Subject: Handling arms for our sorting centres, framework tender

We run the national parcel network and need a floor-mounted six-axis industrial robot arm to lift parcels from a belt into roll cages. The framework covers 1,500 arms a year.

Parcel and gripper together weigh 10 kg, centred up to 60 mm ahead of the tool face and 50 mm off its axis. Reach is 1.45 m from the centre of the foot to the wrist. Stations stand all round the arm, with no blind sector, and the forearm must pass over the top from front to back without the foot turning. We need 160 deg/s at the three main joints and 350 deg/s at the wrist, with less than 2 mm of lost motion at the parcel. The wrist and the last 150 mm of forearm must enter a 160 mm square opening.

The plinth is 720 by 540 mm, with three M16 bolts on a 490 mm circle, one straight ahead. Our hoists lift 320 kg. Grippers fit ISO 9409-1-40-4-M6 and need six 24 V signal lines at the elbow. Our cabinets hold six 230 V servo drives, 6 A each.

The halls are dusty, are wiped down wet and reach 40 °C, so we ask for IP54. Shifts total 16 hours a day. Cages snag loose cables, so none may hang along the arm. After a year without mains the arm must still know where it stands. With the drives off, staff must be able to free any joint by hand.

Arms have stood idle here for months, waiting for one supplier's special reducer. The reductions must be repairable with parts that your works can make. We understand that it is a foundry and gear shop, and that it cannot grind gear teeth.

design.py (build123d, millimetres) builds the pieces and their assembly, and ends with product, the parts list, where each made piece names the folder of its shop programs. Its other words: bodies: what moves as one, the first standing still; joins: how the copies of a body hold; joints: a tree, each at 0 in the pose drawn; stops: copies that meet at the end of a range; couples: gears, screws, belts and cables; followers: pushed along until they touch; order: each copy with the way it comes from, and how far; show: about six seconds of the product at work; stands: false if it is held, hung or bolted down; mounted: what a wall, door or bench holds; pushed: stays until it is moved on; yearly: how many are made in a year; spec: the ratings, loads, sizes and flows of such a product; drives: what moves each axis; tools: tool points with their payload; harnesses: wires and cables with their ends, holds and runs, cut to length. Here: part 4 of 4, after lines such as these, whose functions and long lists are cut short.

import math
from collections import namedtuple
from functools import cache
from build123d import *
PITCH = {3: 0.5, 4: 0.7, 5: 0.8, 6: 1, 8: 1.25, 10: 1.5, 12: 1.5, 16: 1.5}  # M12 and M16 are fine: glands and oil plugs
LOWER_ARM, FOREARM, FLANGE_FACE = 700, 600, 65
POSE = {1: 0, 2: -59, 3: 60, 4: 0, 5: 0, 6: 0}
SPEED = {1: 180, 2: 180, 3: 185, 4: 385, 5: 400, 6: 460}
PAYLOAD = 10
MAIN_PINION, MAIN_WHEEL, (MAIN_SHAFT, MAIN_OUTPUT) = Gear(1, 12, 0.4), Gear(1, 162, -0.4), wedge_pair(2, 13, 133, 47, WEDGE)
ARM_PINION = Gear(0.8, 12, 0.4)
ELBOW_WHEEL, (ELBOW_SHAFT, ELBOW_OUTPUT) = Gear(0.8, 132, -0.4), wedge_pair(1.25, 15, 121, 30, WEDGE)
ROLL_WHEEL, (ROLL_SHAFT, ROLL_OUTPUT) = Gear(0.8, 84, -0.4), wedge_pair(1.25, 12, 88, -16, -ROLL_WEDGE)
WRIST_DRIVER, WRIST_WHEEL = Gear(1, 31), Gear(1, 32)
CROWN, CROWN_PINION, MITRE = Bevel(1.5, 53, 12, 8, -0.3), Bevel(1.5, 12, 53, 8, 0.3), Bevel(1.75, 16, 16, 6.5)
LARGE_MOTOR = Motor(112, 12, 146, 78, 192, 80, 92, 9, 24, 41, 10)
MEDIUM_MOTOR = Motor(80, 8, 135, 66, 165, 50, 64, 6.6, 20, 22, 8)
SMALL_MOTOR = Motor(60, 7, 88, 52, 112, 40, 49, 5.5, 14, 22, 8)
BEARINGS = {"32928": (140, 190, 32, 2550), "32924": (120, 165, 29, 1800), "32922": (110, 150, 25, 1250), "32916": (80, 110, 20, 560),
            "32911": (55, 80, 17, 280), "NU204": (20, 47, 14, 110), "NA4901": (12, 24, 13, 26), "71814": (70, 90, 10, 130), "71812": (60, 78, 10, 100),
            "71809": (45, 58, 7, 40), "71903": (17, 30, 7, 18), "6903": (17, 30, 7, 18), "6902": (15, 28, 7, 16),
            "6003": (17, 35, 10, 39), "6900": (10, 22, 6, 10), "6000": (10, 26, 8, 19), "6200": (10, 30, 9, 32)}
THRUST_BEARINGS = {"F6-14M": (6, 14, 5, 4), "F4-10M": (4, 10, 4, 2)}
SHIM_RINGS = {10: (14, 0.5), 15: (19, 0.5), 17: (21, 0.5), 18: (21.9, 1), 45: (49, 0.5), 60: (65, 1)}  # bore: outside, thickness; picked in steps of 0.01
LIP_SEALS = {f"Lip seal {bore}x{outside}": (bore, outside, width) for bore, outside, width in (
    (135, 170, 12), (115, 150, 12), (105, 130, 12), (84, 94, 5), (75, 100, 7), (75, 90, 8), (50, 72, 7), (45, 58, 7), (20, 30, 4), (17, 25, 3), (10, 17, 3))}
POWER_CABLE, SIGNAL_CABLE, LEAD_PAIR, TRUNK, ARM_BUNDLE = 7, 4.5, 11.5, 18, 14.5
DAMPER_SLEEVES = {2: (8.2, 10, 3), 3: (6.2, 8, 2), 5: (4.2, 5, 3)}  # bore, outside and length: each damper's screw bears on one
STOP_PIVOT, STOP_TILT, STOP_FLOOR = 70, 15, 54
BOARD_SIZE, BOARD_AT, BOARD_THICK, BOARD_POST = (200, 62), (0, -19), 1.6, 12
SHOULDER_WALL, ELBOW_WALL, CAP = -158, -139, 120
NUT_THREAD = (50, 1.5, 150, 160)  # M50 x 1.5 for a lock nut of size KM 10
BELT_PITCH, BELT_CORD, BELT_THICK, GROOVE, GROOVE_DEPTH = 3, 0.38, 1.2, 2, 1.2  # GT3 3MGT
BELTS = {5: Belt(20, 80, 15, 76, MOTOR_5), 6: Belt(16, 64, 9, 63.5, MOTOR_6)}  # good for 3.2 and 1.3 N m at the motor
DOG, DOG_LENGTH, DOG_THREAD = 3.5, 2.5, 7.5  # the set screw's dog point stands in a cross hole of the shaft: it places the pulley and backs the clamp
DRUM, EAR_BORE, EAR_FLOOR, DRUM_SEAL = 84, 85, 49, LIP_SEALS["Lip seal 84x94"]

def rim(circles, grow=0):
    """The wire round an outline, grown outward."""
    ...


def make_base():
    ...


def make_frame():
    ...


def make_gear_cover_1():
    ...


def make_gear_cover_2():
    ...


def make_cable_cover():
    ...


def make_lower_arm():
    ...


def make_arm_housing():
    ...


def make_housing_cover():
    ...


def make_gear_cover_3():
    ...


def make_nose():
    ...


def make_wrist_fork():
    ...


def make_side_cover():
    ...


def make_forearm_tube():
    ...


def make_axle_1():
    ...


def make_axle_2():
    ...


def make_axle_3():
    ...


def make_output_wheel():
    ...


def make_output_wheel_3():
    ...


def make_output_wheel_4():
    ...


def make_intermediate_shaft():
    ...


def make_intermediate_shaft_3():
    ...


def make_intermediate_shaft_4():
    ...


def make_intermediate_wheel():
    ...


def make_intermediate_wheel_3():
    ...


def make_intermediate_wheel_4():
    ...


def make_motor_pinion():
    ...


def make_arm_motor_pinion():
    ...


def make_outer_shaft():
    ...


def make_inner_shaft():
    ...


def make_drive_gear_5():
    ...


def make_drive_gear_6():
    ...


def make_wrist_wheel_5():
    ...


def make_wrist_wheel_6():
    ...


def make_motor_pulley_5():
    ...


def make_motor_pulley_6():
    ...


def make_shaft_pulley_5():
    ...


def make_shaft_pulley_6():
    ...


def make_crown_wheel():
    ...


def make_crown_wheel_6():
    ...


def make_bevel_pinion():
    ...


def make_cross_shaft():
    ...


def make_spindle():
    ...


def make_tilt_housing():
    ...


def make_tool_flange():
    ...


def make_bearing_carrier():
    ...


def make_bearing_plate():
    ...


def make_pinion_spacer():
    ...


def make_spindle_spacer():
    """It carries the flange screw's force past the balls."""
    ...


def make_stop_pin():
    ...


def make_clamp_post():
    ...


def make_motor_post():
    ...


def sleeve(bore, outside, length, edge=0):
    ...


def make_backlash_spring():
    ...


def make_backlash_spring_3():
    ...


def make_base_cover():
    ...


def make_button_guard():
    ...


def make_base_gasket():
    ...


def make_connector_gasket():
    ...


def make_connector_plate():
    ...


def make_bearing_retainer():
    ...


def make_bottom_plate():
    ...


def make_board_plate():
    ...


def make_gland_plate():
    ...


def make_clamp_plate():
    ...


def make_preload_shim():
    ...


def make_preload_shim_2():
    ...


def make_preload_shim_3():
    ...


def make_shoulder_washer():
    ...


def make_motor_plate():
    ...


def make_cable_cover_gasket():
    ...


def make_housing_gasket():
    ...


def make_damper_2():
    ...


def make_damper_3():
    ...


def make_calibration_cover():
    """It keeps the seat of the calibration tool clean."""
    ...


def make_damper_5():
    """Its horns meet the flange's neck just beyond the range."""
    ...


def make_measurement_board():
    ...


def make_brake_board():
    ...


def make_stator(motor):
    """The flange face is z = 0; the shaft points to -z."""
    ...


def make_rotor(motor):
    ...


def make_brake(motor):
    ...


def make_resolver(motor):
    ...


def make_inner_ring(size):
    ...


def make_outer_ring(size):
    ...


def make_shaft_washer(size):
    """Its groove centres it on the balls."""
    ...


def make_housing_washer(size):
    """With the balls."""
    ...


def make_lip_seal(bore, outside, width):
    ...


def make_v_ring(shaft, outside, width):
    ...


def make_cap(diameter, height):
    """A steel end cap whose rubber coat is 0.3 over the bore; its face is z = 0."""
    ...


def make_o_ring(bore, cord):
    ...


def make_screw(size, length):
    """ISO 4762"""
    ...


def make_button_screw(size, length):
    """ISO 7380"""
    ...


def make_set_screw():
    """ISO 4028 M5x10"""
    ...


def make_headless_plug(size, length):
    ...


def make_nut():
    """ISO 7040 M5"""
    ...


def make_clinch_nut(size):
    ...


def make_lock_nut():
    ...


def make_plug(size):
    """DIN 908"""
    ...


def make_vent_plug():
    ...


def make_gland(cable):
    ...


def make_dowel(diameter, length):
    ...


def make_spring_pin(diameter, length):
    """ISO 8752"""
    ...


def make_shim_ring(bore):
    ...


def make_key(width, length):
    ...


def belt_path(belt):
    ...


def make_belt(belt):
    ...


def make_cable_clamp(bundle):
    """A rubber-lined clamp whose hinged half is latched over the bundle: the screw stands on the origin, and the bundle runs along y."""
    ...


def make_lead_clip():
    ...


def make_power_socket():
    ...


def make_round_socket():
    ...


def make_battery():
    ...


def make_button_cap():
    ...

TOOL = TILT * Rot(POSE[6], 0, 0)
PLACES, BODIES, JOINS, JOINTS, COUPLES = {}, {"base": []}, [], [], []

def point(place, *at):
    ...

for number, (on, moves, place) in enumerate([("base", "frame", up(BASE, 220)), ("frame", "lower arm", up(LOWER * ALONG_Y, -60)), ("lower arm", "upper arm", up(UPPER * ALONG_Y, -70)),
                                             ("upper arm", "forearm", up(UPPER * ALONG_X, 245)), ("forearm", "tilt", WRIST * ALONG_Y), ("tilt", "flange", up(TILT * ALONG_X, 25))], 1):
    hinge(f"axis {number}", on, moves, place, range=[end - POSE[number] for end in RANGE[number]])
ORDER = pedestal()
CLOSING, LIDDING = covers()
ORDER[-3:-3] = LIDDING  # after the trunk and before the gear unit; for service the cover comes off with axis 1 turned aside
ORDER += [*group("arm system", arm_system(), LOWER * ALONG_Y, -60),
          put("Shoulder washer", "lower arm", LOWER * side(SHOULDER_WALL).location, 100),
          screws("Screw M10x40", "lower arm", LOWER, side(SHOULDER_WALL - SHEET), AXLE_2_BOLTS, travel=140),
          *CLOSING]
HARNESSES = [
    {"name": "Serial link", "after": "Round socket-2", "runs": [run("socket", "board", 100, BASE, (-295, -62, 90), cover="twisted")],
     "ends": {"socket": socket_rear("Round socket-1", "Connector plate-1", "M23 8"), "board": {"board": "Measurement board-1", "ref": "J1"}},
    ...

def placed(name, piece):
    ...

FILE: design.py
if __name__ == "__main__":
    assembly = Compound(children=[
        *placed("Forearm tube", make_forearm_tube()),  # Forearm tube
        *placed("Base", make_base()),  # Base
        *placed("Frame", make_frame()),  # Frame
        *placed("Gear cover 1", make_gear_cover_1()),  # Gear cover 1
        *placed("Gear cover 2", make_gear_cover_2()),  # Gear cover 2
        *placed("Cable cover", make_cable_cover()),  # Cable cover
        *placed("Lower arm", make_lower_arm()),  # Lower arm
        *placed("Arm housing", make_arm_housing()),  # Arm housing
        *placed("Housing cover", make_housing_cover()),  # Housing cover
        *placed("Gear cover 3", make_gear_cover_3()),  # Gear cover 3
        *placed("Nose", make_nose()),  # Nose
        *placed("Wrist fork", make_wrist_fork()),  # Wrist fork
        *placed("Side cover", make_side_cover()),  # Side cover
        *placed("Bearing carrier", make_bearing_carrier()),  # Bearing carrier
        *placed("Button guard", make_button_guard()),  # Button guard
        *placed("Shaft pulley 5", make_shaft_pulley_5()),  # Shaft pulley 5
        *placed("Shaft pulley 6", make_shaft_pulley_6()),  # Shaft pulley 6
        *placed("Bearing plate", make_bearing_plate()),  # Bearing plate
        *placed("Motor post", make_motor_post()),  # Motor post
        *placed("Clamp post", make_clamp_post()),  # Clamp post
        *placed("Axle 1", make_axle_1()),  # Axle 1
        *placed("Axle 2", make_axle_2()),  # Axle 2
        *placed("Axle 3", make_axle_3()),  # Axle 3
        *placed("Tool flange", make_tool_flange()),  # Tool flange
        *placed("Motor pulley 5", make_motor_pulley_5()),  # Motor pulley 5
        *placed("Motor pulley 6", make_motor_pulley_6()),  # Motor pulley 6
        *placed("Tilt housing", make_tilt_housing()),  # Tilt housing
        *placed("Stop pin", make_stop_pin()),  # Stop pin
        *placed("Outer shaft", make_outer_shaft()),  # Outer shaft
        *placed("Inner shaft", make_inner_shaft()),  # Inner shaft
        *placed("Pinion spacer", make_pinion_spacer()),  # Pinion spacer
        *placed("Spindle spacer", make_spindle_spacer()),  # Spindle spacer
        *placed("Output wheel", make_output_wheel()),  # Output wheel
        *placed("Output wheel 3", make_output_wheel_3()),  # Output wheel 3
        *placed("Output wheel 4", make_output_wheel_4()),  # Output wheel 4
        *placed("Intermediate shaft", make_intermediate_shaft()),  # Intermediate shaft
        *placed("Intermediate shaft 3", make_intermediate_shaft_3()),  # Intermediate shaft 3
        *placed("Intermediate shaft 4", make_intermediate_shaft_4()),  # Intermediate shaft 4
        *placed("Intermediate wheel", make_intermediate_wheel()),  # Intermediate wheel
        *placed("Intermediate wheel 3", make_intermediate_wheel_3()),  # Intermediate wheel 3
        *placed("Intermediate wheel 4", make_intermediate_wheel_4()),  # Intermediate wheel 4
        *placed("Motor pinion", make_motor_pinion()),  # Motor pinion
        *placed("Arm motor pinion", make_arm_motor_pinion()),  # Arm motor pinion
        *placed("Drive gear 5", make_drive_gear_5()),  # Drive gear 5
        *placed("Drive gear 6", make_drive_gear_6()),  # Drive gear 6
        *placed("Wrist wheel 5", make_wrist_wheel_5()),  # Wrist wheel 5
        *placed("Wrist wheel 6", make_wrist_wheel_6()),  # Wrist wheel 6
        *placed("Bevel pinion", make_bevel_pinion()),  # Bevel pinion
        *placed("Crown wheel", make_crown_wheel()),  # Crown wheel
        *placed("Crown wheel 6", make_crown_wheel_6()),  # Crown wheel 6
        *placed("Cross shaft", make_cross_shaft()),  # Cross shaft
        *placed("Spindle", make_spindle()),  # Spindle
        *placed("Backlash spring", make_backlash_spring()),  # Backlash spring
        *placed("Backlash spring 3", make_backlash_spring_3()),  # Backlash spring 3
        *placed("Base cover", make_base_cover()),  # Base cover
        *placed("Gland plate", make_gland_plate()),  # Gland plate
        *placed("Connector plate", make_connector_plate()),  # Connector plate
        *placed("Bottom plate", make_bottom_plate()),  # Bottom plate
        *placed("Board plate", make_board_plate()),  # Board plate
        *placed("Clamp plate", make_clamp_plate()),  # Clamp plate
        *placed("Motor plate", make_motor_plate()),  # Motor plate
        *placed("Bearing retainer", make_bearing_retainer()),  # Bearing retainer
        *placed("Shoulder washer", make_shoulder_washer()),  # Shoulder washer
        *placed("Preload shim", make_preload_shim()),  # Preload shim
        *placed("Preload shim 2", make_preload_shim_2()),  # Preload shim 2
        *placed("Preload shim 3", make_preload_shim_3()),  # Preload shim 3
        *placed("Base gasket", make_base_gasket()),  # Base gasket
        *placed("Connector gasket", make_connector_gasket()),  # Connector gasket
        *placed("Cable cover gasket", make_cable_cover_gasket()),  # Cable cover gasket
        *placed("Housing gasket", make_housing_gasket()),  # Housing gasket
        *placed("Damper 3", make_damper_3()),  # Damper 3
        *placed("Calibration cover", make_calibration_cover()),  # Calibration cover
        *placed("Damper 5", make_damper_5()),  # Damper 5
        *placed("Damper 2", make_damper_2()),  # Damper 2
        *placed("Measurement board", make_measurement_board()),  # Measurement board
        *placed("Brake board", make_brake_board()),  # Brake board
        *placed("Large motor stator", make_stator(LARGE_MOTOR)),  # Large motor stator
        *placed("Large motor rotor", make_rotor(LARGE_MOTOR)),  # Large motor rotor
        *placed("Large motor brake", make_brake(LARGE_MOTOR)),  # Large motor brake
        *placed("Large motor resolver", make_resolver(LARGE_MOTOR)),  # Large motor resolver
        *placed("Medium motor stator", make_stator(MEDIUM_MOTOR)),  # Medium motor stator
        *placed("Medium motor rotor", make_rotor(MEDIUM_MOTOR)),  # Medium motor rotor
        *placed("Medium motor brake", make_brake(MEDIUM_MOTOR)),  # Medium motor brake
        *placed("Medium motor resolver", make_resolver(MEDIUM_MOTOR)),  # Medium motor resolver
        *placed("Small motor stator", make_stator(SMALL_MOTOR)),  # Small motor stator
        *placed("Small motor rotor", make_rotor(SMALL_MOTOR)),  # Small motor rotor
        *placed("Small motor brake", make_brake(SMALL_MOTOR)),  # Small motor brake
        *placed("Small motor resolver", make_resolver(SMALL_MOTOR)),  # Small motor resolver
        *placed("Outer ring 32928", make_outer_ring("32928")),  # Outer ring 32928
        *placed("Inner ring 32928", make_inner_ring("32928")),  # Inner ring 32928
        *placed("Outer ring 32924", make_outer_ring("32924")),  # Outer ring 32924
        *placed("Inner ring 32924", make_inner_ring("32924")),  # Inner ring 32924
        *placed("Outer ring 32922", make_outer_ring("32922")),  # Outer ring 32922
        *placed("Inner ring 32922", make_inner_ring("32922")),  # Inner ring 32922
        *placed("Outer ring 32916", make_outer_ring("32916")),  # Outer ring 32916
        *placed("Inner ring 32916", make_inner_ring("32916")),  # Inner ring 32916
        *placed("Outer ring 32911", make_outer_ring("32911")),  # Outer ring 32911
        *placed("Inner ring 32911", make_inner_ring("32911")),  # Inner ring 32911
        *placed("Outer ring NU204", make_outer_ring("NU204")),  # Outer ring NU204
        *placed("Inner ring NU204", make_inner_ring("NU204")),  # Inner ring NU204
        *placed("Outer ring NA4901", make_outer_ring("NA4901")),  # Outer ring NA4901
        *placed("Inner ring NA4901", make_inner_ring("NA4901")),  # Inner ring NA4901
        *placed("Outer ring 71814", make_outer_ring("71814")),  # Outer ring 71814
        *placed("Inner ring 71814", make_inner_ring("71814")),  # Inner ring 71814
        *placed("Outer ring 71812", make_outer_ring("71812")),  # Outer ring 71812
        *placed("Inner ring 71812", make_inner_ring("71812")),  # Inner ring 71812
        *placed("Outer ring 71903", make_outer_ring("71903")),  # Outer ring 71903
        *placed("Inner ring 71903", make_inner_ring("71903")),  # Inner ring 71903
        *placed("Outer ring 6903", make_outer_ring("6903")),  # Outer ring 6903
        *placed("Inner ring 6903", make_inner_ring("6903")),  # Inner ring 6903
        *placed("Outer ring 6900", make_outer_ring("6900")),  # Outer ring 6900
        *placed("Inner ring 6900", make_inner_ring("6900")),  # Inner ring 6900
        *placed("Outer ring 6000", make_outer_ring("6000")),  # Outer ring 6000
        *placed("Inner ring 6000", make_inner_ring("6000")),  # Inner ring 6000
        *placed("Outer ring 6003", make_outer_ring("6003")),  # Outer ring 6003
        *placed("Inner ring 6003", make_inner_ring("6003")),  # Inner ring 6003
        *placed("Outer ring 6200", make_outer_ring("6200")),  # Outer ring 6200
        *placed("Inner ring 6200", make_inner_ring("6200")),  # Inner ring 6200
        *placed("Outer ring 71809", make_outer_ring("71809")),  # Outer ring 71809
        *placed("Inner ring 71809", make_inner_ring("71809")),  # Inner ring 71809
        *placed("Outer ring 6902", make_outer_ring("6902")),  # Outer ring 6902
        *placed("Inner ring 6902", make_inner_ring("6902")),  # Inner ring 6902
        *placed("Housing washer F6-14M", make_housing_washer("F6-14M")),  # Housing washer F6-14M
        *placed("Shaft washer F6-14M", make_shaft_washer("F6-14M")),  # Shaft washer F6-14M
        *placed("Housing washer F4-10M", make_housing_washer("F4-10M")),  # Housing washer F4-10M
        *placed("Shaft washer F4-10M", make_shaft_washer("F4-10M")),  # Shaft washer F4-10M
        *placed("Shim ring 10", make_shim_ring(10)),  # Shim ring 10
        *placed("Shim ring 17", make_shim_ring(17)),  # Shim ring 17
        *placed("Shim ring 18", make_shim_ring(18)),  # Shim ring 18
        *placed("Shim ring 15", make_shim_ring(15)),  # Shim ring 15
        *placed("Shim ring 45", make_shim_ring(45)),  # Shim ring 45
        *placed("Shim ring 60", make_shim_ring(60)),  # Shim ring 60
        *placed("Lip seal 135x170", make_lip_seal(*LIP_SEALS["Lip seal 135x170"])),  # Lip seal 135x170
        *placed("Lip seal 115x150", make_lip_seal(*LIP_SEALS["Lip seal 115x150"])),  # Lip seal 115x150
        *placed("Lip seal 105x130", make_lip_seal(*LIP_SEALS["Lip seal 105x130"])),  # Lip seal 105x130
        *placed("Lip seal 84x94", make_lip_seal(*DRUM_SEAL)),  # Lip seal 84x94
        *placed("Lip seal 75x100", make_lip_seal(*LIP_SEALS["Lip seal 75x100"])),  # Lip seal 75x100
        *placed("Lip seal 75x90", make_lip_seal(*LIP_SEALS["Lip seal 75x90"])),  # Lip seal 75x90
        *placed("Lip seal 50x72", make_lip_seal(*LIP_SEALS["Lip seal 50x72"])),  # Lip seal 50x72
        *placed("Lip seal 45x58", make_lip_seal(*LIP_SEALS["Lip seal 45x58"])),  # Lip seal 45x58
        *placed("Lip seal 20x30", make_lip_seal(*LIP_SEALS["Lip seal 20x30"])),  # Lip seal 20x30
        *placed("Lip seal 17x25", make_lip_seal(*LIP_SEALS["Lip seal 17x25"])),  # Lip seal 17x25
        *placed("Lip seal 10x17", make_lip_seal(*LIP_SEALS["Lip seal 10x17"])),  # Lip seal 10x17
        *placed("V-ring 140", make_v_ring(135, 155, 7)),  # V-ring 140
        *placed("V-ring 150", make_v_ring(144, 162, 9)),  # V-ring 150
        *placed("V-ring 120", make_v_ring(116, 133, 9)),  # V-ring 120
        *placed("O-ring 80x3", make_o_ring(80, 3)),  # O-ring 80x3
        *placed("O-ring 68x2", make_o_ring(68, 2)),  # O-ring 68x2
        *placed("O-ring 50x2", make_o_ring(50, 2)),  # O-ring 50x2
        *placed("O-ring 40x2", make_o_ring(40, 2)),  # O-ring 40x2
        *placed("Screw M3x8", make_screw(3, 8)),  # Screw M3x8
        *placed("Screw M4x10", make_screw(4, 10)),  # Screw M4x10
        *placed("Screw M4x12", make_screw(4, 12)),  # Screw M4x12
        *placed("Screw M5x12", make_screw(5, 12)),  # Screw M5x12
        *placed("Screw M5x16", make_screw(5, 16)),  # Screw M5x16
        *placed("Screw M5x20", make_screw(5, 20)),  # Screw M5x20
        *placed("Screw M6x10", make_screw(6, 10)),  # Screw M6x10
        *placed("Screw M6x20", make_screw(6, 20)),  # Screw M6x20
        *placed("Screw M6x30", make_screw(6, 30)),  # Screw M6x30
        *placed("Screw M6x40", make_screw(6, 40)),  # Screw M6x40
        *placed("Screw M6x70", make_screw(6, 70)),  # Screw M6x70
        *placed("Screw M8x16", make_screw(8, 16)),  # Screw M8x16
        *placed("Screw M8x20", make_screw(8, 20)),  # Screw M8x20
        *placed("Screw M8x25", make_screw(8, 25)),  # Screw M8x25
        *placed("Screw M8x30", make_screw(8, 30)),  # Screw M8x30
        *placed("Screw M8x35", make_screw(8, 35)),  # Screw M8x35
        *placed("Screw M10x30", make_screw(10, 30)),  # Screw M10x30
        *placed("Screw M10x40", make_screw(10, 40)),  # Screw M10x40
        *placed("Button screw M4x10", make_button_screw(4, 10)),  # Button screw M4x10
        *placed("Button screw M6x12", make_button_screw(6, 12)),  # Button screw M6x12
        *placed("Dowel 6x14", make_dowel(6, 14)),  # Dowel 6x14
        *placed("Dowel 8x18", make_dowel(8, 18)),  # Dowel 8x18
        *placed("Spring pin 3x14", make_spring_pin(3, 14)),  # Spring pin 3x14
        *placed("Spring pin 3x20", make_spring_pin(3, 20)),  # Spring pin 3x20
        *placed("Spring pin 8x40", make_spring_pin(8, 40)),  # Spring pin 8x40
        *placed("Key 3x10", make_key(3, 10)),  # Key 3x10
        *placed("Key 4x10", make_key(4, 10)),  # Key 4x10
        *placed("Key 5x12", make_key(5, 12)),  # Key 5x12
        *placed("Key 6x14", make_key(6, 14)),  # Key 6x14
        *placed("Key 8x18", make_key(8, 18)),  # Key 8x18
        *placed("Earth screw", make_button_screw(6, 12)),  # Earth screw
        *placed("Set screw", make_set_screw()),  # Set screw
        *placed("Blanking screw", make_headless_plug(8, 8)),  # Blanking screw
        *placed("Wrist plug", make_headless_plug(12, 10)),  # Wrist plug
        *placed("Clinch nut M4", make_clinch_nut(4)),  # Clinch nut M4
        *placed("Clinch nut M6", make_clinch_nut(6)),  # Clinch nut M6
        *placed("Damper sleeve 2", sleeve(*DAMPER_SLEEVES[2])),  # Damper sleeve 2
        *placed("Damper sleeve 3", sleeve(*DAMPER_SLEEVES[3])),  # Damper sleeve 3
        *placed("Damper sleeve 5", sleeve(*DAMPER_SLEEVES[5])),  # Damper sleeve 5
        *placed("Standoff", sleeve(3, 4.2, BOARD_POST)),  # Standoff
        *placed("Nut M5", make_nut()),  # Nut M5
        *placed("Lock nut", make_lock_nut()),  # Lock nut
        *placed("Vent plug", make_vent_plug()),  # Vent plug
        *placed("Oil plug M16", make_plug(16)),  # Oil plug M16
        *placed("Oil plug M12", make_plug(12)),  # Oil plug M12
        *placed("Black plug M16", make_plug(16)),  # Black plug M16
        *placed("Arm cap", make_cap(CAP, 12)),  # Arm cap
        *placed("Core plug", make_cap(62, 7)),  # Core plug
        *placed("Drum cap", make_cap(30, 4)),  # Drum cap
        *placed("Belt 5", make_belt(BELTS[5])),  # Belt 5
        *placed("Belt 6", make_belt(BELTS[6])),  # Belt 6
        *placed("Power gland", make_gland(POWER_CABLE)),  # Power gland
        *placed("Signal gland", make_gland(SIGNAL_CABLE)),  # Signal gland
        *placed("Trunk clamp", make_cable_clamp(TRUNK)),  # Trunk clamp
        *placed("Arm clamp", make_cable_clamp(ARM_BUNDLE)),  # Arm clamp
        *placed("Power socket", make_power_socket()),  # Power socket
        *placed("Round socket", make_round_socket()),  # Round socket
        *placed("Lead clip", make_lead_clip()),  # Lead clip
        *placed("Battery", make_battery()),  # Battery
        *placed("Button cap", make_button_cap()),  # Button cap
    ])


# ---------------------------------------------------------------- Product
WHITE, IRON, GEAR_STEEL = "#e6e6e1 paint", "ductile iron", "case-hardening steel 16MnCr5"
# Rated N m, name, and the grams of stator, rotor, brake and resolver
MOTORS = {"Large": (5, "AC servo motor 230 V 1.5 kW 5 Nm", (4300, 1700, 850, 150)), "Medium": (2.4, "AC servo motor 230 V 750 W 2.4 Nm", (1900, 700, 420, 80)),
          "Small": (1.27, "AC servo motor 230 V 400 W 1.27 Nm", (950, 320, 230, 50))}
BEARING_KINDS = {"3": "tapered roller bearing", "7": "angular contact ball bearing", "6": "BEARING", "N": "roller bearing"}
WRIST_RATIO = BELTS[5].large / BELTS[5].small * WRIST_WHEEL.teeth / WRIST_DRIVER.teeth * CROWN.teeth / CROWN_PINION.teeth
MAIN_RATIO, ELBOW_RATIO, ROLL_RATIO = (wheel.teeth / pinion.teeth * output.teeth / shaft.teeth for pinion, wheel, shaft, output in (
    (MAIN_PINION, MAIN_WHEEL, MAIN_SHAFT, MAIN_OUTPUT), (ARM_PINION, ELBOW_WHEEL, ELBOW_SHAFT, ELBOW_OUTPUT), (ARM_PINION, ROLL_WHEEL, ROLL_SHAFT, ROLL_OUTPUT)))


def made(material, finish, *names):
    return {name: {"folder": name.lower().replace(" ", "_"), "material": material, "finish": finish} for name in names}


def bought(name, material, finish, grams=None, **more):
    return {"bought": name, "material": material, "finish": finish, **({"grams": grams} if grams else {}), **more}


def thread(male, size, start, end, pitch=1.5):
    return [{"male": male, "d": size, "pitch": pitch, "from": [0, 0, start], "to": [0, 0, end]}]


def drive(axis, size, copy, ratio, efficiency, overload, limit=math.inf, **more):
    """Rated is what the motor gives through the gearing, or the gearing's own limit."""
    rated = min(MOTORS[size][0] * ratio * efficiency, limit)
    return {"joint": f"axis {axis}", "by": [f"{size} motor stator-{copy}", f"{size} motor rotor-{copy}"], "rated": round(rated), "peak": round(overload * rated), "speed": SPEED[axis], "brake": True, **more}


product = {
    "name": "Six-axis industrial robot arm, 1.45 m reach, 10 kg",
    "yearly": 1500,
    "pieces": {
        **made(IRON, WHITE, "Base", "Frame", "Gear cover 1", "Gear cover 2"),
        **made("aluminium A356", WHITE, "Cable cover", "Lower arm", "Arm housing", "Housing cover", "Gear cover 3", "Nose", "Wrist fork", "Side cover"),
        **made("aluminium 6061-T6", WHITE, "Button guard"),
        **made("aluminium 6061-T6", "aluminium", "Shaft pulley 5", "Shaft pulley 6", "Bearing plate", "Bearing carrier", "Motor post", "Clamp post"),
        **made("alloy steel 42CrMo4", "steel", "Axle 1", "Axle 2", "Axle 3", "Tool flange", "Motor pulley 5", "Motor pulley 6"),
        **made("alloy steel 42CrMo4", WHITE, "Tilt housing", "Stop pin"),
        **made("steel C45", "steel", "Outer shaft", "Inner shaft", "Pinion spacer", "Spindle spacer"),
        **made(GEAR_STEEL, "steel", "Output wheel", "Output wheel 3", "Output wheel 4", "Intermediate shaft", "Intermediate shaft 3", "Intermediate shaft 4"),
        **made(GEAR_STEEL, "steel", "Intermediate wheel", "Intermediate wheel 3", "Intermediate wheel 4", "Motor pinion", "Arm motor pinion", "Drive gear 5", "Drive gear 6"),
        **made(GEAR_STEEL, "steel", "Wrist wheel 5", "Wrist wheel 6", "Bevel pinion", "Crown wheel", "Crown wheel 6", "Cross shaft", "Spindle"),
        **made("spring steel", "blackened steel", "Backlash spring", "Backlash spring 3"),
        **made("mild steel S235", WHITE, "Base cover", "Gland plate"),
        **made("mild steel S235", "zinc steel", "Connector plate", "Bottom plate", "Board plate", "Clamp plate", "Motor plate", "Bearing retainer", "Shoulder washer"),
        **made("steel DC01", "steel", "Preload shim", "Preload shim 2", "Preload shim 3"),
        **made("rubber NBR", "black rubber", "Base gasket", "Connector gasket", "Cable cover gasket", "Housing gasket", "Damper 3", "Damper 5"),
        **made("rubber NBR", "#c9c6a8 plastic", "Damper 2"),
        **made("rubber NBR", "#d8d8d4 plastic", "Calibration cover"),
        **made("FR4", "green plastic", "Measurement board", "Brake board"),
        "Forearm tube": {"folder": "forearm_tube", "material": IRON, "finish": WHITE, "threads": thread(True, NUT_THREAD[0], *NUT_THREAD[2:])},
        **{f"{size} motor {part}": bought(name + " with resolver, 24 V holding brake, and shaft and bearing for an overhung pinion", "steel", (WHITE if size == "Large" else "black paint") if part == "stator" else "steel", mass)
           for size, (_, name, grams) in MOTORS.items() for part, mass in zip(("stator", "rotor", "brake", "resolver"), grams)},

        **{f"{ring} ring {size}": bought(f"{BEARING_KINDS[size[0]]} {size}", "steel", "steel", grams * share) for size, (*_, grams) in BEARINGS.items() for ring, share in (("Outer", 0.7), ("Inner", 0.3))},
        **{f"{washer} washer {size}": bought(f"thrust ball bearing {size}", "steel", "steel", grams * share)
           for size, (*_, grams) in THRUST_BEARINGS.items() for washer, share in (("Housing", 0.7), ("Shaft", 0.3))},
        **{name: bought(f"radial shaft seal {bore}x{outside}x{width} NBR", "rubber NBR", "black rubber") for name, (bore, outside, width) in LIP_SEALS.items()},
        **{f"Shim ring {bore}": bought(f"precision shim ring {bore}x{round(outside)}x{thickness}", "steel", "steel") for bore, (outside, thickness) in SHIM_RINGS.items()},
        **{name: bought("ISO 8752 " + name.lower(), "spring steel", "blackened steel") for name in PLACES if name.startswith("Spring pin")},
        **{f"V-ring {size}": bought(f"V-ring seal {size} NBR", "rubber NBR", "black rubber") for size in (140, 150, 120)},
        **{name: {"bought": standard + name.removeprefix(kind)} for name in PLACES for kind, standard in (
            ("Screw", "ISO4762"), ("Button screw", "ISO7380"), ("Dowel", "ISO2338"), ("O-ring", "ORING"), ("Nut", "ISO7040"), ("Clinch nut", "CLINCH")) if name.startswith(kind)},
        **{name: bought("DIN 6885 A parallel " + name.lower(), "steel", "steel") for name in PLACES if name.startswith("Key")},
        **{f"Oil plug M{size}": bought(f"DIN 908 plug M{size}x1.5 with sealing ring", "steel", WHITE, threads=thread(True, size, 0, -10)) for size in (12, 16)},
        **{f"{kind} gland": bought(f"cable gland M12x1.5 for {cable} mm cable", "brass", "nickel", 12, threads=thread(True, 12, 0, -8)) for kind, cable in (("Power", POWER_CABLE), ("Signal", SIGNAL_CABLE))},
        **{f"Belt {axis}": bought(f"timing belt GT3 3MGT, {belt.width} wide, {round(rim(belt_path(belt), BELT_CORD).length / BELT_PITCH)} teeth", "rubber", "black rubber") for axis, belt in BELTS.items()},
        "Black plug M16": bought("blanking plug M16x1.5", "steel", "blackened steel", threads=thread(True, 16, 0, -10)),
        "Vent plug": bought("gearbox breather plug M12x1.5 with a two-way valve, opens at 0.1 bar", "brass", "nickel", threads=thread(True, 12, 0, -10)),
        "Earth screw": {"bought": "ISO7380 M6x12"},
        "Set screw": bought("ISO 4028 dog-point set screw M5x10", "steel", "blackened steel", threads=thread(True, 5, 0, -DOG_THREAD, PITCH[5])),
        "Wrist plug": bought("DIN 906 plug M12x1.5", "steel", "zinc steel", threads=thread(True, 12, 0, -10)),
        **{f"Damper sleeve {axis}": bought(f"spacer tube {outside}x{bore}x{length}", "steel", "zinc steel") for axis, (bore, outside, length) in DAMPER_SLEEVES.items()},
        "Blanking screw": {"bought": "ISO4026 M8x8"},  # shuts an unused equipment hole against splashes
        "Standoff": {"bought": f"STANDOFF M3x{BOARD_POST}"},
        "Lock nut": bought("self-locking bearing nut FU10SS M50x1.5", "steel", "blackened steel", threads=thread(False, NUT_THREAD[0], 0, 11)),
        "Arm cap": bought("VK sealing cap 120x12, rubber on a steel insert", "rubber NBR", WHITE, 150),
        "Core plug": bought("VK sealing cap 62x7, rubber on a steel insert", "rubber NBR", WHITE, 35),
        "Drum cap": bought("VK sealing cap 30x4, rubber on a steel insert", "rubber NBR", "black rubber", 6),
        "Trunk clamp": bought(f"hinged, latching, rubber-lined cable clamp {TRUNK}", "steel", "zinc steel", 28),
        "Arm clamp": bought(f"hinged, latching, rubber-lined cable clamp {ARM_BUNDLE}", "steel", "zinc steel", 24),
        "Lead clip": bought(f"rubber-lined P-clip {LEAD_PAIR}", "steel", "zinc steel", 10),
        "Power socket": bought("heavy-duty bulkhead connector size 24 B, 36 crimp contacts 16 A 500 V", "aluminium", "dark grey paint", 290),
        "Round socket": bought("round flange connector size 14, 8 contacts 5 A", "zinc", "dark grey paint", 35),
        "Battery": bought("lithium backup battery pack 7.2 V 3.6 Ah with protection, fuse and lead", "ABS", "black plastic", 75),
        "Button cap": bought("sealing push-button cap 8", "silicone", "black rubber", 1)},
    "bodies": BODIES,
    # Screws are of class 12.9 and set with thread-locking compound. The metal joint faces of the oil rooms, the gland plates
    # and the bottom plate take flange sealant. Neither these nor the oil are drawn
    "joins": JOINS,
    # The ranges are the controller's. The stop pin and dampers 2, 3 and 5 catch an overrun just beyond them.
    "joints": JOINTS,
    "followers": [{"joint": "stop pin", "between": ["Stop pin-1", "Gear cover 1-1"], "pushed": True}],
    "stops": [{"joint": "stop pin", "at": end, "between": ["Stop pin-1", "Base-1"]} for end in (-STOP_TILT, STOP_TILT)],
    "couples": COUPLES,
    "drives": [drive(1, "Large", 1, MAIN_RATIO, 0.9, 2.2), drive(2, "Large", 2, MAIN_RATIO, 0.9, 2.2),
               drive(3, "Medium", 1, ELBOW_RATIO, 0.9, 2.2),  # the motor pinions limit these peaks
               drive(4, "Small", 1, ROLL_RATIO, 0.92, 2, 40),  # limited by the intermediate shaft's bearings
               drive(5, "Small", 2, WRIST_RATIO, 0.85, 2, **{"with": "axis 4"}),  # the belt limits the peak
               drive(6, "Small", 3, WRIST_RATIO, 0.8, 2, 8, **{"with": "axis 5"})],  # limited by the mitre gears; it turns with axis 4 as well
    "tools": [{"on": "Tool flange-1", "at": point(TOOL, FLANGE_FACE, 0, 0), "payload_kg": PAYLOAD}],
    "harnesses": HARNESSES,
    "order": ORDER,
    "show": [{"move": {f"axis {axis}": angle - POSE[axis] for axis, angle in enumerate(angles, 1)}, "seconds": seconds} for angles, seconds in (
        ((-50, 0, 0, 0, 45, 0), 1.2), ((-95, 50, 5, 0, 35, 90), 1.2), ((0, 5, -25, 120, -80, -120), 1.4), ((90, 45, 10, 0, 35, 290), 1.4), (POSE.values(), 1.6))],
    "stands": False,
    "mounted": ["Base-1"],
    "spec": {"grams": 250000, "volts": 230, "ip": 54, "mates": [["Tool flange-1", "PCD 40"], ["Base-1", "PCD 490"]]},
}
